**Product**
A belt-driven linear stage with a covered top, sold as a bare axis. The customer adds motor and sensors.

**Who needs it and why**
Plants that run their own handling and assembly machines and pay for the repairs. Dropped screws and chips ruin their open axes, and routine care stops the line.

**Performance**
- Stroke 250 mm, mounted horizontally
- Payload 40 kg, centre of mass up to 100 mm above the load face
- Peak thrust 630 N, top speed 2 m/s
- Returns to a position within ±0.1 mm, from either direction
- At least 5 mm free run past each end for limit switches
- Survives a loaded overrun at 0.5 m/s

**Fits**
- Body 120 mm wide; M6 fixings in two rows 80 mm apart
- Load plate: four M6 at 90 × 126 mm, two 5 mm pins 126 mm apart
- Motor adapter: four M5 on a 70 mm circle; 16 mm shaft, 5 mm key, 31 mm long
- Motor on the left or right, to order
- Sensors held by M4 nuts

**Limits**
- Overall 550 × 155 × 90 mm, shaft included; 8 kg
- Dry workshop, 5 to 40 °C, dirt falling from above
- The customer's machine guards the sides

**Care**
- Grease and retension with load and cover in place
- Belt, guides and bearings are trade sizes, changed with hand tools

**Business**
- 500 a year
- Works cost at most €500
- Longer strokes will follow and should need no new tooling
- The range's green shows on both long sides

**Maker**
A mid-sized machine builder with welding, sheet metal, turning, milling, grinding and assembly. Outside suppliers offer castings, forgings, mouldings, extrusions, gears, coatings and standard motion parts.

**Design reasoning**

**What the load does to the axis**

The moving mass is the 40 kg payload and about 1.4 kg of carriage. At 630 N it accelerates at 630 / 41.4 = 15.2 m/s². The payload's centre may lie 125 mm above the belt's line of pull, so it tips the carriage with 40 × 15.2 × 0.125 = 76 N m. With guide blocks 58 mm apart along the travel, that is 656 N on each of four blocks, plus 98 N of weight. Size 15 blocks of this length are rated at 7.8 kN, so length and height decide the guide, not strength.

**Keeping dirt out without a wearing cover**

A bellows that folds to a fifth of its length needs about 66 mm at each end for 266 mm of travel. That makes the axis some 620 mm long, against 550 allowed. A sliding steel band fits, but it is another wearing part for the operator to pay for.

I choose a rigid cover. The carriage reaches out through a 14.5 mm slot on each side, and its wings rise past the cover to the load face at 79 mm. The arms are 9.5 mm thick and clear the cover's lips by 1.5 mm and the body by 3.5 mm. The slots stay open, which the brief allows because the machine guards them.

The body's walls stand 112 mm apart at the top. A 107 mm cover would end 2.5 mm inside each and let small chips drop in, so the cover is 114 mm wide and overhangs each wall by 1 mm. The wings clear it by 1 mm. The walls end at 51.5 mm; if they were 2 mm higher, a 10 mm grease nozzle would not pass between them and the cover.

**Fitting 250 mm of stroke into a 400 mm body**

Two low guide blocks, 56.8 mm long each, fit one behind the other under a 120 mm carriage; two of the taller type do not. The body is then 120 + 250 + 2 × 8 of free run + 2 × 7 of buffer squeeze = 400 mm. The buffers are 20 mm long, but they enter notches in the carriage, so only their squeeze adds length.

The drive shaft lies at the height of the rails, so it cannot cross the body. It goes into a block beyond the left end. A like block at the right would make the axis 544 mm long and add a second bored housing. Instead the idler sits inside the body and the carriage runs over it. The belt clamp is set 19.5 mm off the carriage's middle, toward the drive, to stay clear of the idler.

**Belt, pulleys and thrust**

Each strand is pretensioned to 630 N, so the slack side does not go loose at peak thrust and the tight side sees 1,260 N. A 25 mm AT5 belt with steel cords allows about 1,750 N. A 16 mm one would allow about 1,120 N, which is too little.

The pulleys have 25 teeth and move the belt 125 mm a turn: 2 m/s takes 960 rpm, and 630 N takes 630 × 0.0199 = 12.5 N m. The customer's drive must supply both. The drive pulley's 44 mm flanges pass the 47 mm bearing bore, which is the way into the block. A 30-tooth pulley, 47.7 mm at the pitch line, would not.

A normal tooth gap leaves 0.2 mm of play, the whole ±0.1 mm band. The drive pulley therefore has zero-backlash gaps. The idler does not set the position and keeps the normal gap.

**Holding the belt's ends**

Both ends lie in one toothed plate, eight teeth each, or 158 N a tooth. A plain plate closes each end. With 30° groove flanks the belt lifts it with 1,260 × tan 30° = 730 N, shared by four M3 screws. Two of these close the clamp in plain view before the carriage is fitted. The other two come down through the carriage.

**Carrying the belt's pull at both ends**

I size the pulley supports for 1,890 N: both pretensions plus the thrust. At the drive, two 6303 bearings take 945 N each, and the pull presses block and end plate against the body. The block's screw and dowel pattern repeats after half a turn, so the shaft can face left or right.

The idler turns on two 6001 bearings on a fixed axle, held in an aluminium fork. Two M5 screws through the end plate pull the fork, with 2.5 mm of setting each way. They sit 11 mm below the axle, and the resulting 21 N m would tip the fork. Its foot therefore runs under the sides of the body's channel and takes about 420 N at each end of its 50 mm length. Two M3 screws press the axle into its seats and lock the setting.

**Cost, volume and longer strokes**

Milling the body from solid starts with 6.7 kg of bar, most of it lost as chips. A casting die serves one length. Body, cover and carriage are extruded 6063-T6 instead: one die each serves longer strokes too, as far as the cover's stiffness allows. Milling is left to the ends and the working faces: the rail seats, the channel's sides, and the carriage's feet, shoulders, notches and load face. The far rail and the far blocks lie against milled shoulders; the near ones have 0.5 mm to be aligned.

The end plates share one outline and most of their holes, and are milled from 6061-T6 like the block, fork and toothed plate. The clamp grooves are cut with a plain 60° cutter, not a belt form cutter. Shaft and axle are turned and ground C45. Guides, belt, pulleys, bearings and buffers are bought. A green PVC strip slides into a dovetail on each side.

**Sensors and cables**

The axis has no cables. T-slots along both sides take M4 nuts for sensors, and three nuts go into the near one before the end plates close it. Two M3 holes under each wing take a sensor vane, and the drive end plate has a thread for a cable clip.

**Assembly and care**

Rails, blocks, strips and nuts go on the body first. The drive head is built on the bench and screwed on with its end plate, then the idler fork slides in. The belt is pushed in under the idler and carried round the drive pulley by turning the shaft. Its ends are clamped, the idler end plate goes on, and the belt is tensioned. Carriage and cover come last.

All four tensioning screws are turned from outside. Angled grease nipples look out through the side slots. M6 mounting nuts slide in through gates in the idler end plate.

**Check against the brief**

- Stroke: met, 250 mm; free run 8 mm each end, 5 asked.
- Payload and thrust: met by calculation; life to be tested.
- Speed: met at 960 rpm with loads up to 630 × 0.25 / 2² − 1.4 = 38 kg, missed with the full 40 kg. There 250 mm is too short to reach 2 m/s and stop: √(15.2 × 0.25) = 1.95 m/s at best. Is that enough for you, or may the peak thrust rise to 41.4 × 2² / 0.25 = 662 N?
- Position ±0.1 mm: to be tested, since the belt stretches.
- Overrun: met by calculation. At 0.5 m/s it carries 5.2 J, and a drive that still pushes adds 630 N × 7 mm = 4.4 J; a pair of buffers takes ½ × 4,000 N × 7 mm = 14 J. Their full force tips at most 4,000 × 0.123 / 0.116 = 4.2 kN onto each guide block, rated 16 kN at rest. The buffers' force is to be tested.
- Size: met, 490 × 139 × 79 mm with the idler fully out, against 550 × 155 × 90 mm.
- Mass: 7 kg estimated against 8 kg, to be weighed.
- Dirt from above: met. The cover overhangs each wall by (114 − 112) / 2 = 1 mm, so what falls past its edges lands on the walls' outward slope.
- 5 to 40 °C: not shown. The aluminium body grows more than the belt's steel cords, so the pretension at both limits has to be worked out.
- Body, load, motor and sensor fits, either-side motor, green strips: met. The body is 120 mm wide, its M6 slots 80 mm apart. The load face has four M6 at 90 × 126 mm and 5 mm pin holes 126 mm apart. The block has four M5 on a 70 mm circle; its 16 mm shaft is 31 mm long, with a 5 mm keyway.
- Greasing and tensioning in place: met with a grease nozzle no more than 10 mm across (it has 14.5 × cos 38° − 1 × sin 38° = 10.8 mm), and if the load does not hang down over the slots.
- Trade-size wear parts and hand tools: met, with a puller and a fitting sleeve for the pressed bearings.
- Longer strokes: met with the same dies for bodies up to about 500 mm, missed for longer ones. At 500 mm a 50 N tool laid on the cover bends it 1.2 mm, and the gap to the carriage is 1.5 mm. Longer bodies need a stiffer cover, and so a new die for it. The first die must therefore already have that section, worked out for the longest stroke planned; it may raise the load face.
- €500: not costed. The extrusions, shared end-plate outline, plain cutter and bought motion parts serve it. Prices for 500 a year must show before release whether that is enough.

Weak spots:

- A full-speed overrun with 40 kg carries 83 J, far beyond the buffers. The customer's drive must brake it. A failed drive cannot, so the machine needs shock absorbers that stop the load at each end. Their size has to be worked out; if the 8 + 7 = 15 mm past each end of the stroke is too short for them, the body must grow, by up to 550 − 490 = 60 mm.
- The buffers push above the end screws. At full squeeze each upper M5 sees about 4.9 kN if the cover gives no help; a class 8.8 screw has a proof load of 8.2 kN.
- About 100 N pressed on the middle of the cover bends it 1.3 mm, most of the 1.5 mm gap to the carriage. Someone leaning on it can make it rub, so this length needs the stiffer cover too.
- A belt change means taking off load, cover and carriage, with 20 screws in the carriage alone.
- The side slots are open, so dust that drifts, or a chip that bounces off a wall or an arm, can still get in.

The model that follows still has a cover too soft to lean on or for longer bodies, and a body length not yet checked for the machine's shock absorbers. Both must be settled before the axis is released. For that I need your answer on speed, and the longest stroke you plan.

design.py (build123d, millimetres) builds the pieces and their assembly, and ends with product, the parts list, where each made piece names the folder of its shop programs. Its other words: bodies: what moves as one, the first standing still; joins: how the copies of a body hold; joints: a tree, each at 0 in the pose drawn; flexible: thin and springy; stops: copies that meet at the end of a range; couples: gears, screws, belts and cables; order: each copy with the way it comes from, and how far; show: about six seconds of the product at work; in_place: wound, tied or threaded where it sits; carries: the load of its use; yearly: how many are made in a year; spec: the ratings, loads, sizes and flows of such a product; tools: tool points with their payload. Part 1 of 2:

FILE: design.py
"""Belt-driven linear stage, size 120, stroke 250. It is sold as a bare axis: the buyer adds motor and sensors."""
import math

from build123d import *


# Metric screws and their holes
M3, M4, M5, M6 = 3, 4, 5, 6
TAP_DRILL = {M3: 2.5, M4: 3.3, M5: 4.2, M6: 5.0}
CLEAR = {M3: 3.4, M4: 4.5, M5: 5.5}
COUNTERBORE = {M3: 6.5, M4: 7.5, M5: 9.5}
PITCH = {M3: 0.5, M4: 0.7, M5: 0.8, M6: 1.0}
DRILL_POINT = 140
EDGE = 0.4  # broken edges and extruded corners
BORE_CHAMFER = 0.3  # lead-ins of bores and rings
DOWEL_D, DOWEL_L, DOWEL_SEAT, DOWEL_SLIP = 4, 12, 3.98, 4.1  # ISO 2338, tight in base and block, free in the plates
DOWEL_IN, DOWEL_HOLE = 6, 8  # pressed-in length and depth of its hole

# Base
BASE_L, BASE_W, BASE_H, BASE_R = 400, 120, 51.5, 5  # a 10 mm grease nozzle passes between the walls and the cover
WALL, FLOOR, CHANNEL_W = 6, 8, 55  # the channel's sides are milled with the rail seats, and guide the idler fork
UNDERCUT_W, UNDERCUT_H = 60, 6  # the fork's foot runs under the channel's sides
TOP_WALL, TOP_WALL_Z, TOP_SLOPE = 4, 43, 20  # the walls are thinner where the carriage's shoulders pass
SEAT_Z, SHOULDER_H, SHOULDER_GAP = 24, 2.5, 0.5  # rail seats; the near rail has room to be aligned
CHAMBER_Y, CHAMBER_Z, CHAMBER_W, CHAMBER_H = 42, 14, 18, 6
FOOT_SLOT_Y, FOOT_SLOT = 40, (6.5, 2.5, 10.5, 8)  # T-slot for M6 nuts: neck, lip, width, depth
SIDE_SLOT_Z, SIDE_SLOT = 13, (4.6, 1.8, 7.4, 5)  # T-slot for M4 nuts, DIN 562
STRIP_Z, STRIP_W = 33, 10
STRIP_DEPTH, STRIP_UNDERCUT, STRIP_T, STRIP_PLAY = 3, 2, 2.6, 0.2  # a dovetail
STRIP_L = BASE_L - 1  # the plastic has room to grow
FLUTE_W, FLUTE_DEPTH = 1, 0.3
SIDE_FLUTES = (6.6, 8.2, 9.8)  # above and below the strip's middle
END_SCREWS = [(side * 52, z) for side in (-1, 1) for z in (6, 21.5)]
END_DOWELS = [(side * 30, 4.5) for side in (-1, 1)]
END_THREAD, END_DRILL = 13, 16
NUT_AF, NUT_T, NUT_X = 7, 2.2, (180.5, 188, 195.5)

# Profile rails and blocks, size 15, low type
RAIL_Y, RAIL_L, RAIL_W, RAIL_H = 36, 396, 15, 12.5
RAIL_PITCH, RAIL_HOLES, RAIL_GRIP = 60, 7, 7.2
RAIL_X = [(k - (RAIL_HOLES - 1) / 2) * RAIL_PITCH for k in range(RAIL_HOLES)]
RUNNER_X, RUNNER_L, RUNNER_W, RUNNER_H, RUNNER_LIFT = 29, 39.8, 34, 24, 4.5
RUNNER_HOLES, RUNNER_THREAD, RUNNER_PLAY = 26, 6, 0.05
CAP_L, WIPER_L, NIPPLE_L, NIPPLE_Z, NIPPLE_THREAD = 7, 1.5, 5.7, 18.5, 6
NIPPLE_KNEE, NIPPLE_BEND, NIPPLE_RISE = 3.2, 45, 38  # angled nipples look out through the side slots: cover and load stay on for greasing

# Cover
COVER_W, COVER_R = 114, 2.5  # it overhangs the base's walls, so that dirt falls outside them
COVER_T, SEAM = 2, 0.2  # its wall, and its play at each end
CROWN_W, CROWN_Z, CROWN_STEP, COVER_SLOPE, LIP_Z = 62, 75.5, 3, 7, 66
CROWN_FLUTES = (18, 19.8, 21.6, 23.4)
COVER_SCREW_X, COVER_SCREW_Y = 203.5, 39.5
COVER_THREAD, COVER_DRILL = 7.2, 9
LABEL_L, LABEL_W, LABEL_T, LABEL_X = 55, 35, 0.15, (-163, 147)

# End plates
PLATE_T, PLATE_R = 10, 2.5
LEDGE_T, LEDGE_PLAY = 8, 0.3  # the cover lies on this much of each plate
COVER_L = BASE_L + 2 * (LEDGE_T - SEAM)
STEP_R = 2.2  # inside corners of the plates' rims
HEAD_SINK = 5.2  # M5 heads lie below the plates' faces
NIPPLE_ROOM_D, NIPPLE_ROOM_DEPTH = 12, 6.5  # the nipples enter here when the buffers are squeezed
RECESS_S, RECESS_R, RECESS_DEPTH = 31, 4.5, 4.5  # room for the idler in its end plate
GATE_W, GATE_H = 11, 10  # the mounting nuts slide in through the idler end plate
CLIP_X, CLIP_Z, CLIP_THREAD, CLIP_DRILL = 6, 47, 6, 8

# Carriage
CARRIAGE_X = -9.5
STROKE, OVERTRAVEL = 250, 8  # the rated stroke, and the free run beyond each end of it, for the limit switches
CARRIAGE_L, CARRIAGE_W, WING_T, WING_Z = 120, 138, 11, 79  # the wings clear the cover by 1
ARM_Z0, ARM_Z1 = 55, 64.5
WING_GROOVE_Z, WING_GROOVE_W, WING_GROOVE_DEPTH = 60, 1.4, 0.7
FOOT_Z = SEAT_Z + RUNNER_H
FEET_W, TUNNEL_W, BRIDGE_W, BRIDGE_Z = 110, 39, 57, 69
DATUM_Y, DATUM_H = RAIL_Y + RUNNER_W / 2, 4  # the far blocks lie against a milled shoulder; the near ones have SHOULDER_GAP
VANE_X, VANE_Y, VANE_THREAD, VANE_DRILL = 10, 64.5, 6, 8  # two M3 under each wing take the vane of the buyer's sensors
LOAD_X, LOAD_Y, LOAD_DOWEL_D = 45, 63, 5  # M6, and H7 holes for ISO 2338 pins
LOAD_THREAD, LOAD_DRILL, LOAD_DOWEL_DEPTH = 12, 15, 10
RUNNER_SCREW_Z, CLAMP_SCREW_Z = 59, 62  # seats of the heads
RUNNER_SCREWS = [(i * RUNNER_X + j * RUNNER_HOLES / 2, m * RAIL_Y + n * RUNNER_HOLES / 2)
                 for m in (-1, 1) for n in (-1, 1) for i in (-1, 1) for j in (-1, 1)]

# Pulley block and input shaft
AXIS_Z, BLOCK_S, BLOCK_W = 34, 62, 78
DRIVE_X = -(BASE_L / 2 + PLATE_T + BLOCK_S / 2)
MOTOR_PCD, MOTOR_THREAD, MOTOR_DRILL = 70, 10, 12.5  # M5, the pattern of a 60 mm servo flange
THROAT_W, THROAT_H, THROAT_R = 33, 45, 4.5  # the belt's way through block and end plate; it leaves the pulley open to view
BLOCK_SCREWS = [(i * 20, j * 25) for i in (-1, 1) for j in (-1, 1)]
BLOCK_DOWELS = [(-30, -15), (30, 15)]
DRIVE_BEARING, DRIVE_RINGS = (17, 47, 14), (26, 39.5)  # 6303-2RS: bore, outside, width; its rings' shoulders
SEAL_T, SEAL_SINK = 1, 0.4
DRIVE_CLIP, DRIVE_GROOVE_W, DRIVE_MARGIN = (49.5, 1.75), 1.85, 2  # DIN 472 47: groove diameter, thickness
DRIVE_CLIP_ANGLE = -8
DRIVE_SPAN = BLOCK_W - 2 * (DRIVE_MARGIN + DRIVE_GROOVE_W + DRIVE_BEARING[2])  # between the bearings
SHAFT_D, SHAFT_OUT = 16, 31
JOURNAL_D, JOURNAL_L, HUB_D = 17.01, 15, 20  # the journals are m5
SHAFT_CHAMFER, RELIEF_W, RELIEF_DEPTH = 0.5, 2, 0.2
INPUT_KEY_W, INPUT_KEY_DEPTH, INPUT_KEY_L = 5, 3, 25  # DIN 6885
KEY_W, KEY_L, KEY_DEPTH, KEY_HUB_DEPTH = 6, 22, 3.5, 2.8  # DIN 6885 A
DRIVE_SPACER_D, SLIP = 25, 0.02

# Belt AT5 and its two flanged stock pulleys, ISO 17396
BELT_PITCH, BELT_W, BELT_TEETH, BELT_BACK = 5, 25, 193, 1.5
TOOTH_H, TOOTH_TIP, TOOTH_FLANK = 1.2, 2.5, 25
TEETH, PULLEY_D, FACE_W = 25, 38.57, 26.5
GAP_DEPTH, GAP_FLOOR, GAP_ROOT_R, GAP_TIP_R = 1.1, 2.7, 0.4, 0.7  # the belt's teeth bear on the gaps' floors
DRIVE_GAP_FLOOR = TOOTH_TIP  # the drive pulley sets the carriage's place, and has the zero-backlash gap
LAND_R = PULLEY_D / 2 - GAP_DEPTH + TOOTH_H  # the belt, between its teeth
LEAD = BELT_PITCH * TEETH
PITCH_R = LEAD / (2 * math.pi)
CENTRES = (BELT_TEETH - TEETH) * BELT_PITCH / 2
IDLER_X = DRIVE_X + CENTRES
FLANGE_D, FLANGE_T, FLARE_D, FLARE = 44, 0.6, 39, 12  # the rims are bent out, and lead the belt in
STAKE_D, STAKE_T = 34.5, 0.4  # the hub's rim, rolled over the flange
PULLEY_W = FACE_W + 2 * (FLANGE_T + STAKE_T)
SET_SCREW_ANGLES = (0, 6 * 360 / TEETH)  # each in a tooth gap, the first over the key
SET_SCREW_L = 5

# Belt clamp: one toothed plate for both ends, and a plain plate on each
CLAMP_TEETH = 8  # at each end; belt makers ask for 7
CLAMP_L, CLAMP_T, BACKING_T = CLAMP_TEETH * BELT_PITCH, 8, 4
CLAMP_RAMP = 5  # the toothed plate's ends clear the idler
GROOVE_FLANK = 30  # a 60 degree cutter takes the place of the AT5 form cutter
BELT_WAY, SQUEEZE = 26, 0.2  # the plain plate's channel; the plates meet on both sides of it
BUTT_X = -19.5  # the belt's ends meet here, from the carriage's middle
CLAMP_X = (BUTT_X - CLAMP_L / 2, BUTT_X + CLAMP_L / 2)
CLAMP_DOWEL_D, CLAMP_DOWEL_L, CLAMP_DOWEL_SEAT, CLAMP_DOWEL_SLIP = 3, 16, 2.98, 3.1  # ISO 2338, tight in the toothed plate, free in the carriage
BELT_PLAY = 0.25  # the dowels guide the belt's edges, and locate the closed clamp in the carriage
CLAMP_HOLE_X, CLAMP_HOLE_Y = 10, (BELT_W + CLAMP_DOWEL_D) / 2 + BELT_PLAY  # a row of M3 screws and dowels on each side of the belt
CLAMP_MARGIN = 1.5 * M3  # from each row to the plates' edge
CLAMP_W = 2 * (CLAMP_HOLE_Y + CLAMP_MARGIN)  # it lies between the guide blocks
CLAMP_DOWELS = [(x, side * CLAMP_HOLE_Y) for x in CLAMP_X for side in (-1, 1)]
CLOSING_SCREWS = [(x + side * CLAMP_HOLE_X, side * CLAMP_HOLE_Y) for x in CLAMP_X for side in (-1, 1)]  # shut the clamp before the carriage is on
CLAMP_SCREWS = [(x, -y) for x, y in CLOSING_SCREWS]  # come down through the carriage
LAND_Z = AXIS_Z + LAND_R  # the upper strand
TUNNEL_Z = LAND_Z + BACKING_T
BELT_PHASE = (CARRIAGE_X + BUTT_X + BELT_PITCH / 2 - DRIVE_X) % BELT_PITCH
PULLEY_ANGLE = (90 - math.degrees(BELT_PHASE / PITCH_R)) % (360 / TEETH)

# Idler and tensioner
IDLER_BEARING, IDLER_RINGS = (12, 28, 8), (17.1, 22.9)  # 6001-2RS, one from each side, against a shoulder
IDLER_BORE, IDLER_SHOULDER_D = IDLER_BEARING[1] - 0.02, 25  # N7: the outer rings turn under the load
AXLE_D, AXLE_END_D, IDLER_SPACER_D = 11.99, 10, 16  # g6: the inner rings slide on
FORK_FRONT, FORK_BACK, FORK_TOP, FORK_R = 32, 18, 10, 2  # from the axle
FORK_SOLE, FORK_DECK = FLOOR - AXIS_Z, SEAT_Z + RUNNER_LIFT - 1 - AXIS_Z  # its body passes 1 under the guide blocks
CHEEKS_W = 2 * (RAIL_Y - RUNNER_W / 2 - 1)  # and its cheeks 1 inside them, at any setting
FORK_PLAY, FOOT_PLAY = 0.1, 0.3
FORK_W, FORK_FOOT_W, FORK_FOOT = CHANNEL_W - FORK_PLAY, UNDERCUT_W - 2 * FOOT_PLAY, UNDERCUT_H - FOOT_PLAY
FORK_GAP, FORK_WEB, AXLE_SLOT, SLOT_LEAD_IN = 30, 3, AXLE_END_D + FORK_PLAY, 0.8
AXLE_SEAT_L = FORK_GAP - 2 * FORK_PLAY
IDLER_SPAN = (AXLE_SEAT_L - 2 * IDLER_BEARING[2]) / 3  # between the bearings: the shoulder, and one of three like spacers
TENSION_Y, TENSION_Z, TENSION_THREAD, TENSION_DRILL = 22, 23, 16.5, 19  # two M5 carry the belt's pull
TAKE_UP = 2.5  # each way: a tooth of the belt
KEEPER_Y, KEEPER_L = (FORK_GAP + CHEEKS_W) / 4, 30  # two M3 in the end plate press the axle into its seats and jam the M5

# Buffers, two on each end plate; they meet the carriage in notches, so their length costs no stroke
BUFFER_D, BUFFER_L, BUFFER_R, BUFFER_Y, BUFFER_Z = 15, 20, 1.5, 36, 56.5
BUFFER_DISC, BUFFER_STUD = 1.5, 8
CUSHION = (BASE_L - CARRIAGE_L - STROKE) / 2 - OVERTRAVEL  # what they can give before any metal meets
NOTCH_L, NOTCH_W, NOTCH_R = BUFFER_L - CUSHION, 24, 4.5

UP = (Align.CENTER, Align.CENTER, Align.MIN)
DOWN = (Align.CENTER, Align.CENTER, Align.MAX)


def both_sides(half, datum=0):
    """The corners (across, height, radius) of a symmetric outline, from those of its right half; heights count from datum."""
    right = [(y, z - datum, r) for y, z, r in half]
    return right + [(-y, z, r) for y, z, r in reversed(right)]


def section(corners, plane=Plane.YZ):
    """A sketch through corners (u, v, radius)."""
    with BuildSketch(plane) as sketch:
        Polygon(*[(u, v) for u, v, _ in corners], align=None)
        for radius in sorted({r for *_, r in corners if r}):
            spots = [Vector(u, v) for u, v, r in corners if r == radius]
            fillet([v for v in sketch.vertices() if any((Vector(v) - s).length < 1e-6 for s in spots)], radius)
    return sketch.sketch


def turned(points):
    """The half section (radius, z) of a round piece."""
    return section([(r, z, 0) for r, z in points], Plane.XZ)


def both_ends(half):
    """The half section of a round piece that is alike at both ends, from the points above its middle."""
    return half + [(r, -z) for r, z in reversed(half)]


def blind_hole(d, depth, drill, drill_depth, mouth=0):
    """A tapped or reamed hole with the rest of its drilling, from z = 0 down."""
    point = drill / 2 / math.tan(math.radians(DRILL_POINT / 2))
    top = [(d / 2 + mouth, 0), (d / 2, -mouth)] if mouth else [(d / 2, 0)]
    rest = [(drill / 2, -drill_depth)] if drill_depth > depth else []
    with BuildPart() as hole:
        revolve(turned([(0, 0), *top, (d / 2, -depth), (drill / 2, -depth), *rest, (0, -drill_depth - point)]), Axis.Z)
    return hole.part


def tapped(size, depth, drill_depth, mouth=0):
    return blind_hole(size, depth, TAP_DRILL[size], drill_depth, mouth)


def dowel_hole(d, depth, chip_room=1):
    return blind_hole(d, depth, round(d - 0.2, 1), depth + chip_room, BORE_CHAMFER)


def slip_hole():
    """A dowel's hole through an end plate, with a lead-in at both ends; origin at its middle."""
    r, end = DOWEL_SLIP / 2, PLATE_T / 2
    with BuildPart() as hole:
        revolve(turned(both_ends([(0, end), (r + BORE_CHAMFER, end), (r, end - BORE_CHAMFER)])), Axis.Z)
    return hole.part


def facing(origin, normal):
    """The place on a face whose outward normal is given."""
    return Plane(origin, z_dir=normal).location


def flute(u, v, along, into):
    """A fine V-groove in an outline that runs in the direction along."""
    return [(u + k * along[0] * FLUTE_W / 2 + (k == 0) * into[0] * FLUTE_DEPTH,
             v + k * along[1] * FLUTE_W / 2 + (k == 0) * into[1] * FLUTE_DEPTH, 0) for k in (-1, 0, 1)]


def t_slot(sizes):
    """The corners (along the face, depth) of a T-slot."""
    neck, lip, width, depth = sizes
    half = [(neck / 2, 0), (neck / 2, lip), (width / 2, lip), (width / 2, depth)]
    return [(-a, d) for a, d in half] + half[::-1]


def base_outline(stock=0):
    """The base's section; the extrusion has stock on the rail seats, their shoulders and the channel's sides."""
    side, strip = BASE_W / 2, STRIP_W / 2
    shoulder, channel, ledge = RAIL_Y + RAIL_W / 2 - stock, CHANNEL_W / 2 - stock, FLOOR + UNDERCUT_H
    return both_sides([
        *[(FOOT_SLOT_Y + a, d, EDGE) for a, d in t_slot(FOOT_SLOT)],
        (side, 0, EDGE),
        *[(side - d, SIDE_SLOT_Z + a, EDGE) for a, d in t_slot(SIDE_SLOT)],
        *[c for h in reversed(SIDE_FLUTES) for c in flute(side, STRIP_Z - h, (0, 1), (-1, 0))],
        (side, STRIP_Z - strip, EDGE), (side - STRIP_DEPTH, STRIP_Z - strip - STRIP_UNDERCUT, EDGE),
        (side - STRIP_DEPTH, STRIP_Z + strip + STRIP_UNDERCUT, EDGE), (side, STRIP_Z + strip, EDGE),
        *[c for h in SIDE_FLUTES for c in flute(side, STRIP_Z + h, (0, 1), (-1, 0))],
        (side, BASE_H - TOP_WALL * math.tan(math.radians(TOP_SLOPE)), BASE_R), (side - TOP_WALL, BASE_H, EDGE),
        (side - TOP_WALL, TOP_WALL_Z, 1), (side - WALL, TOP_WALL_Z - WALL + TOP_WALL, 1), (side - WALL, SEAT_Z + SHOULDER_H, 1),
        (shoulder, SEAT_Z + SHOULDER_H, 0), (shoulder, SEAT_Z + stock, 0), (channel, SEAT_Z + stock, 0),
        (channel, ledge, 0), (UNDERCUT_W / 2, ledge, EDGE), (UNDERCUT_W / 2, FLOOR, EDGE)])


def chamber_outline(side):
    return [(side * CHAMBER_Y + i * CHAMBER_W / 2, CHAMBER_Z + j * CHAMBER_H / 2, 0.8) for i, j in ((-1, -1), (1, -1), (1, 1), (-1, 1))]


def make_base():
    """Origin: the middle of the underside."""
    deck = SEAT_Z - CHAMBER_Z
    with BuildPart() as base:
        extrude(section(base_outline()), BASE_L / 2, both=True)
        for side in (-1, 1):
            extrude(section(chamber_outline(side)), BASE_L / 2, both=True, mode=Mode.SUBTRACT)
        with Locations((0, -RAIL_Y - SHOULDER_GAP, SEAT_Z)):
            Box(BASE_L, RAIL_W, SHOULDER_H, align=UP, mode=Mode.SUBTRACT)
        with Locations([(x, side * RAIL_Y, SEAT_Z) for x in RAIL_X for side in (-1, 1)]):
            Cylinder(M4 / 2, deck, align=DOWN, mode=Mode.SUBTRACT)
        thread, seat = tapped(M5, END_THREAD, END_DRILL), dowel_hole(DOWEL_SEAT, DOWEL_HOLE, 0)
        for end in (-1, 1):
            with Locations([facing((end * BASE_L / 2, y, z), (end, 0, 0)) for y, z in END_SCREWS]):
                add(thread, mode=Mode.SUBTRACT)
            with Locations([facing((end * BASE_L / 2, y, z), (end, 0, 0)) for y, z in END_DOWELS]):
                add(seat, mode=Mode.SUBTRACT)
    return base.part


def strip_outline():
    """The side strip's section: thickness from its back, height from its middle."""
    back = STRIP_W / 2 + STRIP_UNDERCUT - STRIP_PLAY
    front = back - STRIP_UNDERCUT * STRIP_T / STRIP_DEPTH
    return [(0, -back, EDGE), (STRIP_T, -front, EDGE), (STRIP_T, front, EDGE), (0, back, EDGE)]


def make_side_strip():
    with BuildPart() as strip:
        extrude(section(strip_outline()), STRIP_L / 2, both=True)
    return strip.part


def shoulder_z(y, under=0):
    """The height of the cover's sloping shoulder, or of a face that lies so far under it."""
    slope = math.radians(COVER_SLOPE)
    return CROWN_Z - CROWN_STEP - (abs(y) - CROWN_W / 2) * math.tan(slope) - under / math.cos(slope)


def cover_outline():
    lip, crown = COVER_W / 2, CROWN_W / 2
    return both_sides([
        (crown - COVER_T, CROWN_Z - COVER_T, EDGE), (crown - COVER_T, shoulder_z(crown - COVER_T, COVER_T), STEP_R),
        (lip - COVER_T, shoulder_z(lip - COVER_T, COVER_T), COVER_R - COVER_T), (lip - COVER_T, LIP_Z, EDGE), (lip, LIP_Z, EDGE),
        (lip, shoulder_z(lip), COVER_R), (crown, shoulder_z(crown), EDGE), (crown, CROWN_Z, EDGE),
        *[c for y in reversed(CROWN_FLUTES) for c in flute(y, CROWN_Z, (-1, 0), (0, -1))]], LIP_Z)


def cover_screw_place(x, side, under=0):
    """Where a cover screw's axis, square to the shoulder, lies so far under the cover's outside."""
    return Pos(x, side * COVER_SCREW_Y, shoulder_z(COVER_SCREW_Y)) * Rot(-side * COVER_SLOPE, 0, 0) * Pos(0, 0, -under)


COVER_SCREWS = [(end * COVER_SCREW_X, side) for end in (-1, 1) for side in (-1, 1)]


def make_cover():
    """Origin: the middle, level with the lips' lower edges."""
    with BuildPart() as cover:
        extrude(section(cover_outline()), COVER_L / 2, both=True)
        with Locations([Pos(0, 0, -LIP_Z) * cover_screw_place(x, side) for x, side in COVER_SCREWS]):
            Cylinder(CLEAR[M4] / 2, 3 * COVER_T, mode=Mode.SUBTRACT)
    return cover.part


NECK_Y = COVER_W / 2 - COVER_T - LEDGE_PLAY
PLATE_FLANK = [(BASE_W / 2, 0, EDGE), (BASE_W / 2, BASE_H, PLATE_R), (NECK_Y, BASE_H, PLATE_R)]


def ledge_outline():
    """The end plate where the cover lies on it."""
    crown = CROWN_W / 2 - COVER_T - LEDGE_PLAY
    return both_sides(PLATE_FLANK + [(NECK_Y, shoulder_z(NECK_Y, COVER_T), COVER_R - COVER_T),
                                     (crown, shoulder_z(crown, COVER_T), STEP_R), (crown, CROWN_Z - COVER_T - LEDGE_PLAY, EDGE)])


def rim_outline():
    """The end plate beyond the cover, flush with its outside."""
    lip, crown = COVER_W / 2, CROWN_W / 2
    return both_sides(PLATE_FLANK + [(NECK_Y, LIP_Z - 1.5, STEP_R), (lip, LIP_Z + 0.5, EDGE), (lip, shoulder_z(lip), COVER_R),
                                     (crown, shoulder_z(crown), STEP_R), (crown, CROWN_Z, EDGE)])


BUFFERS = [(side * BUFFER_Y, BUFFER_Z) for side in (-1, 1)]
NIPPLES = [(side * RAIL_Y, SEAT_Z + NIPPLE_Z) for side in (-1, 1)]


def end_plate(end):
    """What both end plates share. Origin: the middle of the inner face's lower edge; the outer face lies toward end."""
    thread, slip = tapped(M4, COVER_THREAD, COVER_DRILL), slip_hole()
    with BuildPart() as plate:
        extrude(section(ledge_outline()), LEDGE_T, dir=(end, 0, 0))
        extrude(section(rim_outline(), Plane.YZ.offset(end * LEDGE_T)), PLATE_T - LEDGE_T, dir=(end, 0, 0))
        with Locations([facing((end * PLATE_T, y, z), (end, 0, 0)) for y, z in END_SCREWS]):
            CounterBoreHole(CLEAR[M5] / 2, COUNTERBORE[M5] / 2, HEAD_SINK, PLATE_T)
        with Locations([facing((end * PLATE_T / 2, y, z), (end, 0, 0)) for y, z in END_DOWELS]):
            add(slip, mode=Mode.SUBTRACT)
        with Locations([cover_screw_place(end * (COVER_SCREW_X - BASE_L / 2), side, COVER_T) for side in (-1, 1)]):
            add(thread, mode=Mode.SUBTRACT)
        with Locations([facing((0, y, z), (-end, 0, 0)) for y, z in BUFFERS]):
            Hole(M4 / 2, PLATE_T)
        with Locations([facing((0, y, z), (-end, 0, 0)) for y, z in NIPPLES]):
            Hole(NIPPLE_ROOM_D / 2, NIPPLE_ROOM_DEPTH)
    return plate.part


def make_drive_end_plate():
    blank, slip, clip_hole = end_plate(-1), slip_hole(), tapped(M3, CLIP_THREAD, CLIP_DRILL)
    with BuildPart() as plate:
        add(blank)
        with BuildSketch(Plane.YZ):
            with Locations((0, AXIS_Z)):
                RectangleRounded(THROAT_W, THROAT_H, THROAT_R)
        extrude(amount=-PLATE_T, mode=Mode.SUBTRACT)
        with Locations([facing((0, y, AXIS_Z + z), (1, 0, 0)) for y, z in BLOCK_SCREWS]):
            CounterBoreHole(CLEAR[M5] / 2, COUNTERBORE[M5] / 2, HEAD_SINK, PLATE_T)
        with Locations([facing((-PLATE_T / 2, y, AXIS_Z + z), (1, 0, 0)) for y, z in BLOCK_DOWELS]):
            add(slip, mode=Mode.SUBTRACT)
        with Locations(facing((-CLIP_X, -BASE_W / 2, CLIP_Z), (0, -1, 0))):
            add(clip_hole, mode=Mode.SUBTRACT)
    return plate.part


def make_idler_end_plate():
    blank = end_plate(1)
    with BuildPart() as plate:
        add(blank)
        with BuildSketch(Plane.YZ):
            with Locations([(side * FOOT_SLOT_Y, 0) for side in (-1, 1)]):
                RectangleRounded(GATE_W, 2 * GATE_H, STEP_R)
        extrude(amount=PLATE_T, mode=Mode.SUBTRACT)
        with Locations([facing((PLATE_T, side * TENSION_Y, TENSION_Z), (1, 0, 0)) for side in (-1, 1)]):
            CounterBoreHole(CLEAR[M5] / 2, COUNTERBORE[M5] / 2, HEAD_SINK, PLATE_T)
        with BuildSketch(Plane.YZ):
            with Locations((0, AXIS_Z)):
                RectangleRounded(RECESS_S, RECESS_S, RECESS_R)
                SlotCenterToCenter(2 * KEEPER_Y, 2 * RECESS_R)
        extrude(amount=RECESS_DEPTH, mode=Mode.SUBTRACT)
        with Locations([facing((PLATE_T, side * KEEPER_Y, AXIS_Z), (1, 0, 0)) for side in (-1, 1)]):
            Hole(M3 / 2, PLATE_T)
    return plate.part


def carriage_outline(stock=0):
    """The carriage's section; the extrusion has stock under the feet, on their shoulders and on the wings."""
    wing, groove = CARRIAGE_W / 2, WING_GROOVE_W / 2
    foot, lip = FOOT_Z - stock, FOOT_Z - DATUM_H - stock
    return both_sides([
        (TUNNEL_W / 2, TUNNEL_Z, EDGE), (TUNNEL_W / 2, foot, 0), (DATUM_Y - stock, foot, 0), (DATUM_Y - stock, lip, 0),
        (FEET_W / 2, lip, 0), (FEET_W / 2, ARM_Z0, EDGE),
        (wing, ARM_Z0, EDGE), (wing, WING_GROOVE_Z - groove, 0), (wing - WING_GROOVE_DEPTH, WING_GROOVE_Z - groove, EDGE),
        (wing - WING_GROOVE_DEPTH, WING_GROOVE_Z + groove, EDGE), (wing, WING_GROOVE_Z + groove, 0),
        (wing, WING_Z + stock, 0), (wing - WING_T, WING_Z + stock, 0), (wing - WING_T, ARM_Z1, 1),
        (BRIDGE_W / 2 + BRIDGE_Z - ARM_Z1, ARM_Z1, 2), (BRIDGE_W / 2, BRIDGE_Z, 2)], FOOT_Z)


LOAD_HOLES = [(i * LOAD_X, j * LOAD_Y) for j in (-1, 1) for i in (-1, 1)]
LOAD_DOWELS = [(0, j * LOAD_Y) for j in (-1, 1)]
VANE_HOLES = [(i * VANE_X, j * VANE_Y) for j in (-1, 1) for i in (-1, 1)]
NOTCHES = [(i * CARRIAGE_L / 2, j * BUFFER_Y) for i in (-1, 1) for j in (-1, 1)]


def make_carriage():
    """Origin: the middle, on the feet's face."""
    top, bridge, tunnel = WING_Z - FOOT_Z, BRIDGE_Z - FOOT_Z, TUNNEL_Z - FOOT_Z
    thread, seat = tapped(M6, LOAD_THREAD, LOAD_DRILL, EDGE), dowel_hole(LOAD_DOWEL_D, LOAD_DOWEL_DEPTH)
    vane_hole = tapped(M3, VANE_THREAD, VANE_DRILL)
    with BuildPart() as carriage:
        extrude(section(carriage_outline()), CARRIAGE_L / 2, both=True)
        chamfer(carriage.edges().group_by(Axis.Z)[-1], EDGE)
        with Locations((0, -RAIL_Y - SHOULDER_GAP, 0)):
            Box(CARRIAGE_L, RUNNER_W, DATUM_H, align=DOWN, mode=Mode.SUBTRACT)
        chamfer(carriage.edges().group_by(Axis.Z)[0].filter_by(Axis.X).sort_by(Axis.Y)[1:3], EDGE)
        with BuildSketch():
            with Locations(NOTCHES):
                RectangleRounded(2 * NOTCH_L, NOTCH_W, NOTCH_R)
        extrude(amount=bridge, mode=Mode.SUBTRACT)
        with Locations([(x, y, top) for x, y in LOAD_HOLES]):
            add(thread, mode=Mode.SUBTRACT)
        with Locations([(x, y, top) for x, y in LOAD_DOWELS]):
            add(seat, mode=Mode.SUBTRACT)
        with Locations([(x, y, bridge) for x, y in RUNNER_SCREWS]):
            CounterBoreHole(CLEAR[M4] / 2, COUNTERBORE[M4] / 2, BRIDGE_Z - RUNNER_SCREW_Z, bridge)
        with Locations([(x, y, bridge) for x, y in CLAMP_SCREWS]):
            CounterBoreHole(CLEAR[M3] / 2, COUNTERBORE[M3] / 2, BRIDGE_Z - CLAMP_SCREW_Z, bridge)
        with Locations([(x, y, bridge) for x, y in CLOSING_SCREWS]):
            Hole(COUNTERBORE[M3] / 2, bridge)
        with Locations([facing((x, y, tunnel), (0, 0, -1)) for x, y in CLAMP_DOWELS]):
            CounterSinkHole(CLAMP_DOWEL_SLIP / 2, CLAMP_DOWEL_SLIP / 2 + EDGE, bridge, 90)
        with Locations([facing((x, y, ARM_Z0 - FOOT_Z), (0, 0, -1)) for x, y in VANE_HOLES]):
            add(vane_hole, mode=Mode.SUBTRACT)
    return carriage.part


def make_pulley_block():
    """Origin: the middle of the bore, which lies along Y."""
    half, bore = BLOCK_S / 2, DRIVE_BEARING[1] / 2
    motor_hole, thread, seat = tapped(M5, MOTOR_THREAD, MOTOR_DRILL), tapped(M5, END_THREAD, END_DRILL), dowel_hole(DOWEL_SEAT, DOWEL_HOLE)
    with BuildPart() as block:
        Box(BLOCK_S, BLOCK_W, BLOCK_S)
        Cylinder(bore, BLOCK_W, rotation=(90, 0, 0), mode=Mode.SUBTRACT)
        faces = block.faces().filter_by(Axis.Y)
        chamfer([edge for face in faces for edge in face.edges()], EDGE)
        for side in (-1, 1):
            face = Plane((0, side * BLOCK_W / 2, 0), x_dir=(1, 0, 0), z_dir=(0, side, 0))
            with Locations(face.offset(-DRIVE_MARGIN)):
                Cylinder(DRIVE_CLIP[0] / 2, DRIVE_GROOVE_W, align=DOWN, mode=Mode.SUBTRACT)
            with Locations(face), PolarLocations(MOTOR_PCD / 2, 4, 45):
                add(motor_hole, mode=Mode.SUBTRACT)
        with BuildSketch(Plane.YZ):
            RectangleRounded(THROAT_W, THROAT_H, THROAT_R)
        extrude(amount=half, mode=Mode.SUBTRACT)
        with Locations([facing((half, y, z), (1, 0, 0)) for y, z in BLOCK_SCREWS]):
            add(thread, mode=Mode.SUBTRACT)
        with Locations([facing((half, y, z), (1, 0, 0)) for y, z in BLOCK_DOWELS]):
            add(seat, mode=Mode.SUBTRACT)
    return block.part


SHAFT_TIP, SHAFT_TAIL = BLOCK_W / 2 + SHAFT_OUT, -DRIVE_SPAN / 2 - JOURNAL_L


def make_input_shaft():
    """Along Z, the input end up; origin under the pulley's middle; both keyways toward +X."""
    hub, journal, end, c = (HUB_D - SLIP) / 2, JOURNAL_D / 2, SHAFT_D / 2, SHAFT_CHAMFER
    shoulder, step = DRIVE_SPAN / 2, -SHAFT_TAIL
    seat = [(hub, shoulder - BORE_CHAMFER), (hub - BORE_CHAMFER, shoulder), (journal - RELIEF_DEPTH, shoulder), (journal - RELIEF_DEPTH, shoulder + RELIEF_W),
            (journal, shoulder + RELIEF_W), (journal, step - c), (end, step)]
    with BuildPart() as shaft:
        revolve(turned([(0, SHAFT_TAIL), *[(r, -z) for r, z in reversed(seat)], *seat,
                        (end, SHAFT_TIP - c), (end - c, SHAFT_TIP), (0, SHAFT_TIP)]), Axis.Z)
        with BuildSketch(Plane.YZ.offset(HUB_D / 2 - KEY_DEPTH)):
            SlotOverall(KEY_L, KEY_W, rotation=90)
        extrude(amount=KEY_DEPTH, mode=Mode.SUBTRACT)
        with BuildSketch(Plane.YZ.offset(end - INPUT_KEY_DEPTH)):
            with Locations((0, SHAFT_TIP)):
                SlotOverall(2 * INPUT_KEY_L, INPUT_KEY_W, rotation=90)
        extrude(amount=INPUT_KEY_DEPTH, mode=Mode.SUBTRACT)
    return shaft.part


def ring(bore, outside, length, edge=0):
    """A plain ring on z = 0."""
    with BuildPart() as part:
        with BuildSketch():
            Circle(outside / 2)
            Circle(bore / 2, mode=Mode.SUBTRACT)
        extrude(amount=length)
        if edge:
            chamfer(part.edges().filter_by(GeomType.CIRCLE), edge)
    return part.part


DRIVE_SPACER = (HUB_D + 0.1, DRIVE_SPACER_D, (DRIVE_SPAN - PULLEY_W) / 2)
IDLER_SPACER = (IDLER_BEARING[0] + 0.1, IDLER_SPACER_D, IDLER_SPAN)


def make_drive_spacer():
    return ring(*DRIVE_SPACER, BORE_CHAMFER)


def make_idler_spacer():
    return ring(*IDLER_SPACER, BORE_CHAMFER)


def make_idler_axle():
    """Its shoulders lie between the fork's cheeks, and its ends in their slots."""
    seat, end, shoulder, c = AXLE_D / 2, AXLE_END_D / 2, AXLE_SEAT_L / 2, BORE_CHAMFER
    with BuildPart() as axle:
        revolve(turned(both_ends([(0, CHEEKS_W / 2), (end - c, CHEEKS_W / 2), (end, CHEEKS_W / 2 - c), (end, shoulder),
                                  (seat - c, shoulder), (seat, shoulder - c)])), Axis.Z)
    return axle.part


FORK_L, FORK_MIDDLE = FORK_FRONT + FORK_BACK, (FORK_BACK - FORK_FRONT) / 2


def make_idler_fork():
    """Origin: the middle of the axle, which lies along Y. Its foot is captive in the base, so the belt can't tip it."""
    thread = tapped(M5, TENSION_THREAD, TENSION_DRILL)
    with BuildPart() as fork:
        for width, top in ((FORK_FOOT_W, FORK_SOLE + FORK_FOOT), (FORK_W, FORK_DECK)):
            with BuildSketch(Plane.XY.offset(FORK_SOLE)):
                with Locations((FORK_MIDDLE, 0)):
                    RectangleRounded(FORK_L, width, FORK_R)
            extrude(amount=top - FORK_SOLE)
        with Locations((FORK_MIDDLE, 0, FORK_DECK)):
            Box(FORK_L, CHEEKS_W, FORK_TOP - FORK_DECK, align=UP)
        with Locations((FORK_MIDDLE, 0, FORK_SOLE + FORK_WEB)):
            Box(FORK_L, FORK_GAP, FORK_TOP - FORK_SOLE, align=UP, mode=Mode.SUBTRACT)
        with BuildSketch(Plane.XZ):
            SlotCenterPoint((FORK_BACK, 0), (0, 0), AXLE_SLOT)
        extrude(amount=CHEEKS_W / 2, both=True, mode=Mode.SUBTRACT)
        mouth = fork.edges().filter_by(Axis.Y).group_by(Axis.X)[-1].filter_by_position(Axis.Z, -AXLE_SLOT / 2 - 1, AXLE_SLOT / 2 + 1)
        chamfer(mouth, SLOT_LEAD_IN)
        with Locations([facing((FORK_BACK, side * TENSION_Y, TENSION_Z - AXIS_Z), (1, 0, 0)) for side in (-1, 1)]):
            add(thread, mode=Mode.SUBTRACT)
    return fork.part


def make_toothed_clamp_plate():
    """Origin: where the belt's ends meet, on the lands."""
    floor, mouth = TOOTH_TIP / 2, TOOTH_TIP / 2 + TOOTH_H * math.tan(math.radians(GROOVE_FLANK))
    with BuildPart() as plate:
        Box(2 * CLAMP_L, CLAMP_W, CLAMP_T, align=DOWN)
        chamfer(plate.edges().filter_by(Axis.Y).group_by(Axis.Z)[0], CLAMP_RAMP)
        with BuildSketch(Plane.XZ):
            with GridLocations(BELT_PITCH, 0, 2 * CLAMP_TEETH, 1):
                Polygon((-mouth, 0), (-floor, -TOOTH_H), (floor, -TOOTH_H), (mouth, 0), align=None)
        extrude(amount=CLAMP_W / 2, both=True, mode=Mode.SUBTRACT)
        with Locations([(x - BUTT_X, y) for x, y in CLOSING_SCREWS + CLAMP_SCREWS]):
            Hole(M3 / 2, CLAMP_T)
        with Locations([facing((x - BUTT_X, y, -CLAMP_T), (0, 0, -1)) for x, y in CLAMP_DOWELS]):
            CounterSinkHole(CLAMP_DOWEL_SEAT / 2, CLAMP_DOWEL_SEAT / 2 + BORE_CHAMFER, CLAMP_T, 90)
    return plate.part


PLAIN_HOLES = [(k * CLAMP_HOLE_X, side * CLAMP_HOLE_Y) for side in (-1, 1) for k in (-1, 0, 1)]


def make_plain_clamp_plate():
    """Origin: the middle of its flat back."""
    with BuildPart() as plate:
        Box(CLAMP_L, CLAMP_W, BACKING_T, align=DOWN)
        with Locations((0, 0, -BACKING_T)):
            Box(CLAMP_L, BELT_WAY, BELT_BACK - SQUEEZE, align=UP, mode=Mode.SUBTRACT)
        with Locations(PLAIN_HOLES):
            Hole(CLEAR[M3] / 2, BACKING_T)
    return plate.part


# Bought pieces


def pulley_outline(gap_floor):
    """The teeth of an AT5 pulley, with a gap toward +X."""
    floor, mouth = PULLEY_D / 2 - GAP_DEPTH, gap_floor / 2 + GAP_DEPTH * math.tan(math.radians(TOOTH_FLANK))
    tip = math.sqrt((PULLEY_D / 2) ** 2 - mouth ** 2)
    gap = [(tip, -mouth, GAP_TIP_R), (floor, -gap_floor / 2, GAP_ROOT_R), (floor, gap_floor / 2, GAP_ROOT_R), (tip, mouth, GAP_TIP_R)]
    turns = [2 * math.pi * k / TEETH for k in range(TEETH)]
    return [(x * math.cos(a) - y * math.sin(a), x * math.sin(a) + y * math.cos(a), r) for a in turns for x, y, r in gap]


def flanged_pulley(gap_floor, bore, shoulder=()):
    """A stock pulley with its staked flanges; shoulder is the upper half of a step in the middle of its bore."""
    face, back, end = FACE_W / 2, FACE_W / 2 + FLANGE_T, PULLEY_W / 2
    flare = (FLANGE_D - FLARE_D) / 2 * math.tan(math.radians(FLARE))
    flange = [(0, face), (FLARE_D / 2, face), (FLANGE_D / 2, face + flare), (FLANGE_D / 2, back + flare), (FLARE_D / 2, back),
              (STAKE_D / 2, back), (STAKE_D / 2, end), (0, end)]
    with BuildPart() as pulley:
        extrude(section(pulley_outline(gap_floor), Plane.XY), face, both=True)
        for side in (-1, 1):
            revolve(turned([(r, side * z) for r, z in flange]), Axis.Z)
        revolve(turned(both_ends([(0, end), (bore / 2 + BORE_CHAMFER, end), (bore / 2, end - BORE_CHAMFER), *shoulder])), Axis.Z, mode=Mode.SUBTRACT)
    return pulley.part


def make_drive_pulley():
    blank = flanged_pulley(DRIVE_GAP_FLOOR, HUB_D)
    with BuildPart() as pulley:
        add(blank)
        Box(HUB_D / 2 + KEY_HUB_DEPTH, KEY_W, PULLEY_W, align=(Align.MIN, Align.CENTER, Align.CENTER), mode=Mode.SUBTRACT)
        with Locations([Rot(0, 0, angle) * Rot(0, 90, 0) for angle in SET_SCREW_ANGLES]):
            Cylinder(M4 / 2, PULLEY_D / 2, align=UP, mode=Mode.SUBTRACT)
    return pulley.part


def make_idler_pulley():
    return flanged_pulley(GAP_FLOOR, IDLER_BORE, [(IDLER_BORE / 2, IDLER_SPAN / 2), (IDLER_SHOULDER_D / 2, IDLER_SPAN / 2)])


def tooth_width(depth):
    """A belt tooth's width so far from the land."""
    return TOOTH_TIP + 2 * (TOOTH_H - depth) * math.tan(math.radians(TOOTH_FLANK))


def belt_place(s):
    """The place on the belt's land so far along the pitch line from the top of the drive pulley; Y points to the back."""
    wrap = LEAD / 2
    far, s = divmod(s, CENTRES + wrap)
    start = Pos(CENTRES, 0) * Rot(0, 0, 180) if far else Location()
    return start * Pos(min(s, CENTRES), 0) * Rot(0, 0, -180 * max(s - CENTRES, 0) / wrap) * Pos(0, LAND_R)


def make_belt():
    """Origin: the drive pulley's middle."""
    root = BELT_BACK / 3
    with BuildPart() as belt:
        with BuildSketch():
            with Locations((CENTRES / 2, 0)):
                SlotCenterToCenter(CENTRES, 2 * (LAND_R + BELT_BACK))
                SlotCenterToCenter(CENTRES, 2 * LAND_R, mode=Mode.SUBTRACT)
            with Locations([belt_place(BELT_PHASE + k * BELT_PITCH) for k in range(BELT_TEETH)]):
                Polygon((-TOOTH_TIP / 2, -TOOTH_H), (TOOTH_TIP / 2, -TOOTH_H), (tooth_width(-root) / 2, root), (-tooth_width(-root) / 2, root), align=None)
        extrude(amount=BELT_W / 2, both=True)
    return belt.part


def rail_outline(play=0):
    side, waist = RAIL_W / 2 + play, RAIL_W / 2 - 2 + play
    return both_sides([(side, 0, 0), (side, 3.5, 0), (waist, 5.5, 0), (waist, 7.5, 0), (side, 9.5, 0), (side, 11, 0), (side - 1.5, RAIL_H + play, 0)])


def make_rail():
    with BuildPart() as rail:
        extrude(section(rail_outline()), RAIL_L / 2, both=True)
        with Locations([(x, 0, RAIL_H) for x in RAIL_X]):
            CounterBoreHole(CLEAR[M4] / 2, COUNTERBORE[M4] / 2, RAIL_H - RAIL_GRIP, RAIL_H)
    return rail.part


def runner_slice(length, inset):
    """A length of the guide block's section, round the rail; origin on the rail's underside."""
    side = RUNNER_W / 2 - inset
    with BuildPart() as part:
        extrude(section(both_sides([(side, RUNNER_LIFT, 0.5), (side, RUNNER_H - 2 * inset, 0.5 + 2 * inset)])), length / 2, both=True)
        extrude(section(rail_outline(RUNNER_PLAY)), length, both=True, mode=Mode.SUBTRACT)
    return part.part


def bottom_seals():
    """The two lips under a guide block, in section."""
    with BuildSketch(Plane.YZ) as lips:
        with Locations([(side * (RAIL_W + RUNNER_W) / 4, RUNNER_LIFT) for side in (-1, 1)]):
            Rectangle(6, 1.2, align=(Align.CENTER, Align.MIN))
    return lips.sketch


def make_guide_block():
    body = runner_slice(RUNNER_L, 0)
    with BuildPart() as block:
        add(body)
        extrude(bottom_seals(), RUNNER_L, both=True, mode=Mode.SUBTRACT)
        with Locations((0, 0, RUNNER_H)):
            Box(RUNNER_L, RUNNER_HOLES - 8, 0.6, mode=Mode.SUBTRACT)
            with GridLocations(RUNNER_HOLES, RUNNER_HOLES, 2, 2):
                Hole(M4 / 2, RUNNER_THREAD)
    return block.part


RUNNER_END = RUNNER_L / 2 + CAP_L + WIPER_L


def make_ball_return():
    """A guide block's plastic parts: two return caps with their wipers, and the bottom seals between them."""
    cap, wiper = runner_slice(CAP_L, 0.3), runner_slice(WIPER_L, 0.6)
    with BuildPart() as part:
        extrude(bottom_seals(), RUNNER_L / 2, both=True)
        with Locations([(end * (RUNNER_L + CAP_L) / 2, 0, 0) for end in (-1, 1)]):
            add(cap)
        with Locations([(end * (RUNNER_END - WIPER_L / 2), 0, 0) for end in (-1, 1)]):
            add(wiper)
        with Locations(facing((RUNNER_END, 0, NIPPLE_Z), (1, 0, 0))):
            Hole(M4 / 2, CAP_L + WIPER_L)
    return part.part


def make_grease_nipple():
    """Its head leans toward +X."""
    with BuildPart() as head:
        revolve(turned([(0, 0), (1.4, 0), (1.4, 3), (2, 3.8), (2, 4.6), (1.2, NIPPLE_L), (0, NIPPLE_L)]), Axis.Z)
    with BuildPart() as nipple:
        with BuildSketch():
            RegularPolygon(2.5, 6, major_radius=False)
        extrude(amount=NIPPLE_KNEE + 1)
        with Locations(Pos(0, 0, NIPPLE_KNEE) * Rot(0, NIPPLE_BEND, 0)):
            add(head.part)
        Cylinder(M4 / 2, NIPPLE_THREAD, align=DOWN)
    return nipple.part


def make_inner_ring(bearing, rings):
    return ring(bearing[0], rings[0], bearing[2], BORE_CHAMFER)


def make_outer_ring(bearing, rings, sink):
    """The outer ring with the room of balls and cage, which lies sink below its faces."""
    inner, lip, outer, width = rings[0] / 2 + 0.1, rings[1] / 2, bearing[1] / 2, bearing[2]
    half = [(outer, width / 2 - BORE_CHAMFER), (outer - BORE_CHAMFER, width / 2), (lip, width / 2), (lip, width / 2 - sink), (inner, width / 2 - sink)]
    with BuildPart() as part:
        revolve(turned([(r, z + width / 2) for r, z in both_ends(half)]), Axis.Z)
    return part.part


def make_bearing_seal():
    return ring(DRIVE_RINGS[0] + 0.2, DRIVE_RINGS[1], SEAL_T)


def make_retaining_ring(clip, back, lug, gap):
    """DIN 472, as it sits in its groove, open toward +X; back is its greatest width, lug the height of its ears, and gap the angle between their holes."""
    groove, thickness = clip[0] / 2, clip[1]
    outer, inner = (groove, 0), (groove - back * 0.75, back / 4)
    eye = groove - lug * 0.6
    reach, opening = 2 * groove + lug, math.radians(gap / 2) - lug * 0.36 / eye
    with BuildPart() as part:
        with BuildSketch():
            for (radius, x), mode in ((outer, Mode.ADD), (inner, Mode.SUBTRACT)):
                with Locations((x, 0)):
                    Circle(radius, mode=mode)
            with PolarLocations(eye, 2, -gap / 2, 2 * gap):
                Circle(lug * 0.42)
                Circle(lug * 0.18, mode=Mode.SUBTRACT)
            Polygon((0, 0), (reach, -reach * math.tan(opening)), (reach, reach * math.tan(opening)), align=None, mode=Mode.SUBTRACT)
        extrude(amount=thickness)
    return part.part


def make_key():
    with BuildPart() as key:
        with BuildSketch(Plane.YZ):
            SlotOverall(KEY_L, KEY_W, rotation=90)
        extrude(amount=KEY_W)
    return key.part


def make_buffer():
    """Solid polyurethane, bonded to the disc of its stud."""
    with BuildPart() as buffer:
        Cylinder(BUFFER_D / 2, BUFFER_L - BUFFER_DISC, align=UP)
        fillet(buffer.edges().sort_by(Axis.Z)[-1], BUFFER_R)
    return buffer.part


def make_buffer_stud():
    with BuildPart() as stud:
        Cylinder(BUFFER_D / 2, BUFFER_DISC, align=UP)
        Cylinder(M4 / 2, BUFFER_STUD, align=DOWN)
    return stud.part


def make_label():
    with BuildPart() as label:
        Box(LABEL_L, LABEL_W, LABEL_T, align=UP)
    return label.part


def make_square_nut():
    with BuildPart() as nut:
        Box(NUT_AF, NUT_AF, NUT_T)
        Hole(M4 / 2)
    return nut.part


def make_dowel(d, length):
    with BuildPart() as dowel:
        Cylinder(d / 2, length, align=UP)
        chamfer(dowel.edges().filter_by(GeomType.CIRCLE), BORE_CHAMFER)
    return dowel.part


def socket_screw(size, length, head, top, key, depth):
    """A screw with a hexagon socket; head is its half section above the bearing face."""
    tip = min(0.12 * size, 0.6)
    with BuildPart() as screw:
        revolve(turned([(0, -length), (size / 2 - tip, -length), (size / 2, tip - length), (size / 2, 0), *head, (0, top)]), Axis.Z)
        with BuildSketch(Plane.XY.offset(top)):
            RegularPolygon(key / 2, 6, major_radius=False)
        extrude(amount=-depth, mode=Mode.SUBTRACT)
    return screw.part


def make_cap_screw(size, length):
    """ISO 4762."""
    head, key = {M3: (5.5, 2.5), M4: (7, 3), M5: (8.5, 4)}[size]
    r = head / 2
    return socket_screw(size, length, [(r, 0), (r, 0.9 * size), (0.9 * r, size)], size, key, 0.55 * size)


def make_set_screw(size, length):
    """ISO 4026."""
    return socket_screw(size, length, [], 0, size / 2, 0.58 * size)


def make_button_screw(size, length):
    """ISO 7380."""
    r, height, rim, crown, key, tip = 0.95 * size, 0.55 * size, 0.08 * size, 0.4 * size, (size + 1) / 2, 0.12 * size
    with BuildPart() as screw:
        with BuildSketch(Plane.XZ):
            with BuildLine():
                Polyline((crown, height), (0, height), (0, -length), (size / 2 - tip, -length), (size / 2, tip - length), (size / 2, 0), (r, 0), (r, rim))
                RadiusArc((r, rim), (crown, height), -1.05 * size)
            make_face()
        revolve(axis=Axis.Z)
        with BuildSketch(Plane.XY.offset(height)):
            RegularPolygon(key / 2, 6, major_radius=False)
        extrude(amount=-0.35 * size, mode=Mode.SUBTRACT)
    return screw.part

if __name__ == "__main__":
    SIDES = (-1, 1)
    FLIP = {1: Location(), -1: Rot(180, 0, 0)}  # toward either end of a shaft
    drive_axis = Pos(DRIVE_X, 0, AXIS_Z) * Rot(90, 0, 0)
    idler_axis = Pos(IDLER_X, 0, AXIS_Z) * Rot(90, 0, 0)
    drive, idler = drive_axis * Rot(0, 0, PULLEY_ANGLE), idler_axis * Rot(0, 0, PULLEY_ANGLE)
    slide = Pos(CARRIAGE_X, 0, 0)
    runners = [slide * Pos(0, side * RAIL_Y, SEAT_Z) * Rot(0, 0, turn) * Pos(RUNNER_X, 0, 0) for side in SIDES for turn in (180, 0)]
    left, right = -BASE_L / 2, BASE_L / 2
    buffers = [facing((end * right, y, z), (-end, 0, 0)) for end in SIDES for y, z in BUFFERS]
    rise = math.radians(NIPPLE_RISE)
    nipples = [slide * Plane((end * (RUNNER_X + RUNNER_END), y, z), (0, side * math.cos(rise), math.sin(rise)), (end, 0, 0)).location
               for side, (y, z) in zip(SIDES, NIPPLES) for end in SIDES]

    rail, strip, nut, label = make_rail(), make_side_strip(), make_square_nut(), make_label()
    guide_block, ball_return, nipple = make_guide_block(), make_ball_return(), make_grease_nipple()
    m3x12, m3x16 = make_cap_screw(M3, 12), make_cap_screw(M3, 16)
    m4x14, m4x16 = make_cap_screw(M4, 14), make_cap_screw(M4, 16)
    m5x16, m5x20 = make_cap_screw(M5, 16), make_cap_screw(M5, 20)
    cover_screw, keeper, grub = make_button_screw(M4, 8), make_button_screw(M3, KEEPER_L), make_set_screw(M4, SET_SCREW_L)
    dowel, clamp_dowel = make_dowel(DOWEL_D, DOWEL_L), make_dowel(CLAMP_DOWEL_D, CLAMP_DOWEL_L)
    buffer, stud, seal = make_buffer(), make_buffer_stud(), make_bearing_seal()
    drive_inner, drive_outer = make_inner_ring(DRIVE_BEARING, DRIVE_RINGS), make_outer_ring(DRIVE_BEARING, DRIVE_RINGS, SEAL_T + SEAL_SINK)
    idler_inner, idler_outer = make_inner_ring(IDLER_BEARING, IDLER_RINGS), make_outer_ring(IDLER_BEARING, IDLER_RINGS, 0.3)
    drive_clip = make_retaining_ring(DRIVE_CLIP, 4.4, 6.4, 52)
    drive_spacer, idler_spacer, plain = make_drive_spacer(), make_idler_spacer(), make_plain_clamp_plate()

    assembly = Compound(children=[
        Location() * make_base(),  # Base-1
        *[Pos(0, side * RAIL_Y, SEAT_Z) * rail for side in SIDES],  # Rail
        *[Pos(x, side * RAIL_Y, SEAT_Z + RAIL_GRIP) * m4x14 for side in SIDES for x in RAIL_X],  # Rail screw
        *[Rot(0, 0, turn) * Pos(0, BASE_W / 2 - STRIP_DEPTH, STRIP_Z) * strip for turn in (180, 0)],  # Side strip
        *[Pos(x, -BASE_W / 2 + SIDE_SLOT[1] + EDGE + NUT_T / 2, SIDE_SLOT_Z - (SIDE_SLOT[2] - NUT_AF) / 2) * Rot(90, 0, 0) * nut for x in NUT_X],  # Sensor nut
        *[facing((end * (right - DOWEL_IN), y, z), (end, 0, 0)) * dowel for end in SIDES for y, z in END_DOWELS],  # Base dowel
        Pos(left, 0, 0) * make_drive_end_plate(),  # Drive end plate-1
        Pos(right, 0, 0) * make_idler_end_plate(),  # Idler end plate-1
        *[facing((end * (right + PLATE_T - HEAD_SINK), y, z), (end, 0, 0)) * m5x16 for end in SIDES for y, z in END_SCREWS],  # End screw
        Pos(0, 0, LIP_Z) * make_cover(),  # Cover-1
        *[cover_screw_place(x, side) * cover_screw for x, side in COVER_SCREWS],  # Cover screw
        *[Pos(x, 0, CROWN_Z) * label for x in LABEL_X],  # Warning label
        *[place * Pos(0, 0, BUFFER_DISC) * buffer for place in buffers],  # Buffer
        *[place * stud for place in buffers],  # Buffer stud

        Pos(DRIVE_X, 0, AXIS_Z) * make_pulley_block(),  # Pulley block-1
        *[facing((left - PLATE_T - DOWEL_IN, y, AXIS_Z + z), (1, 0, 0)) * dowel for y, z in BLOCK_DOWELS],  # Block dowel
        *[facing((left - HEAD_SINK, y, AXIS_Z + z), (1, 0, 0)) * m5x16 for y, z in BLOCK_SCREWS],  # Block screw
        drive * make_input_shaft(),  # Input shaft-1
        drive * Pos(HUB_D / 2 - KEY_DEPTH, 0, 0) * make_key(),  # Key-1
        drive * make_drive_pulley(),  # Drive pulley-1
        *[drive * Rot(0, 0, angle) * Rot(0, 90, 0) * Pos(0, 0, seat + SET_SCREW_L) * grub for angle, seat in zip(SET_SCREW_ANGLES, (HUB_D / 2 - KEY_DEPTH + KEY_W, (HUB_D - SLIP) / 2))],  # Pulley set screw
        *[drive * FLIP[side] * Pos(0, 0, PULLEY_W / 2) * drive_spacer for side in SIDES],  # Drive spacer
        *[drive * FLIP[side] * Pos(0, 0, DRIVE_SPAN / 2) * drive_inner for side in SIDES],  # Drive bearing inner ring
        *[drive_axis * FLIP[side] * Pos(0, 0, DRIVE_SPAN / 2) * drive_outer for side in SIDES],  # Drive bearing outer ring
        *[drive_axis * FLIP[side] * Pos(0, 0, DRIVE_SPAN / 2 + z) * seal for side in SIDES for z in (SEAL_SINK, DRIVE_BEARING[2] - SEAL_SINK - SEAL_T)],  # Drive bearing seal
        *[drive_axis * FLIP[side] * Pos(0, 0, BLOCK_W / 2 - DRIVE_MARGIN - DRIVE_GROOVE_W) * Rot(0, 0, DRIVE_CLIP_ANGLE) * drive_clip for side in SIDES],  # Drive retaining ring
        drive_axis * make_belt(),  # Belt-1

        Pos(IDLER_X, 0, AXIS_Z) * make_idler_fork(),  # Idler fork-1
        idler_axis * make_idler_axle(),  # Idler axle-1
        idler * make_idler_pulley(),  # Idler pulley-1
        *[idler_axis * FLIP[side] * Pos(0, 0, IDLER_SPAN / 2) * idler_inner for side in SIDES],  # Idler bearing inner ring
        *[idler * FLIP[side] * Pos(0, 0, IDLER_SPAN / 2) * idler_outer for side in SIDES],  # Idler bearing outer ring
        *[idler_axis * Pos(0, 0, k * (IDLER_SPAN + IDLER_BEARING[2]) - AXLE_SEAT_L / 2) * idler_spacer for k in range(3)],  # Idler spacer
        *[facing((IDLER_X + AXLE_END_D / 2 + KEEPER_L, side * KEEPER_Y, AXIS_Z), (1, 0, 0)) * keeper for side in SIDES],  # Axle retaining screw
        *[facing((right + PLATE_T - HEAD_SINK, side * TENSION_Y, TENSION_Z), (1, 0, 0)) * m5x20 for side in SIDES],  # Tension screw

        slide * Pos(0, 0, FOOT_Z) * make_carriage(),  # Carriage-1
        *[place * guide_block for place in runners],  # Guide block
        *[place * ball_return for place in runners],  # Ball return
        *[place * nipple for place in nipples],  # Grease nipple
        *[slide * Pos(x, y, RUNNER_SCREW_Z) * m4x16 for x, y in RUNNER_SCREWS],  # Carriage screw
        slide * Pos(BUTT_X, 0, LAND_Z) * make_toothed_clamp_plate(),  # Toothed clamp plate-1
        *[slide * Pos(x, y, LAND_Z - CLAMP_T) * clamp_dowel for x, y in CLAMP_DOWELS],  # Clamp dowel
        *[slide * Pos(x, 0, TUNNEL_Z) * plain for x in CLAMP_X],  # Plain clamp plate
        *[slide * Pos(x, y, TUNNEL_Z) * m3x12 for x, y in CLOSING_SCREWS],  # Closing screw
        *[slide * Pos(x, y, CLAMP_SCREW_Z) * m3x16 for x, y in CLAMP_SCREWS],  # Clamp screw
    ])


def copies(name, first, last=None):
    """The names of copies first to last, or of the first so many."""
    return [f"{name}-{k}" for k in (range(first, last + 1) if last else range(1, first + 1))]


def put(names, way, travel):
    return {"put": names, "from": way, "travel": travel}


def made(folder, material, finish):
    return {"folder": folder, "material": material, "finish": finish}


def guide_unit(k):
    """The parts of one bought guide block."""
    return [f"Guide block-{k}", f"Ball return-{k}"]


def drive_bearing(k):
    return [f"Drive bearing inner ring-{k}", f"Drive bearing outer ring-{k}", *copies("Drive bearing seal", 2 * k - 1, 2 * k)]


def idler_bearing(k):
    return [f"Idler bearing inner ring-{k}", f"Idler bearing outer ring-{k}"]


def buffer_unit(k):
    return [f"Buffer-{k}", f"Buffer stud-{k}"]


EXTRUDED, MACHINED, ANODISED = "aluminium 6063-T6", "aluminium 6061-T6", "anodised aluminium"
GUIDE_BLOCK, BEARING_6303 = "linear guide block EGH15CA", "ball bearing 6303-2RS 17x47x14"
PULLEY = f"flanged timing pulley AT5, {TEETH} teeth, for a {BELT_W} mm belt"
BUFFER = f"polyurethane buffer {BUFFER_D} x {BUFFER_L}, 90 Shore A, with a bonded stud M4x{BUFFER_STUD}"
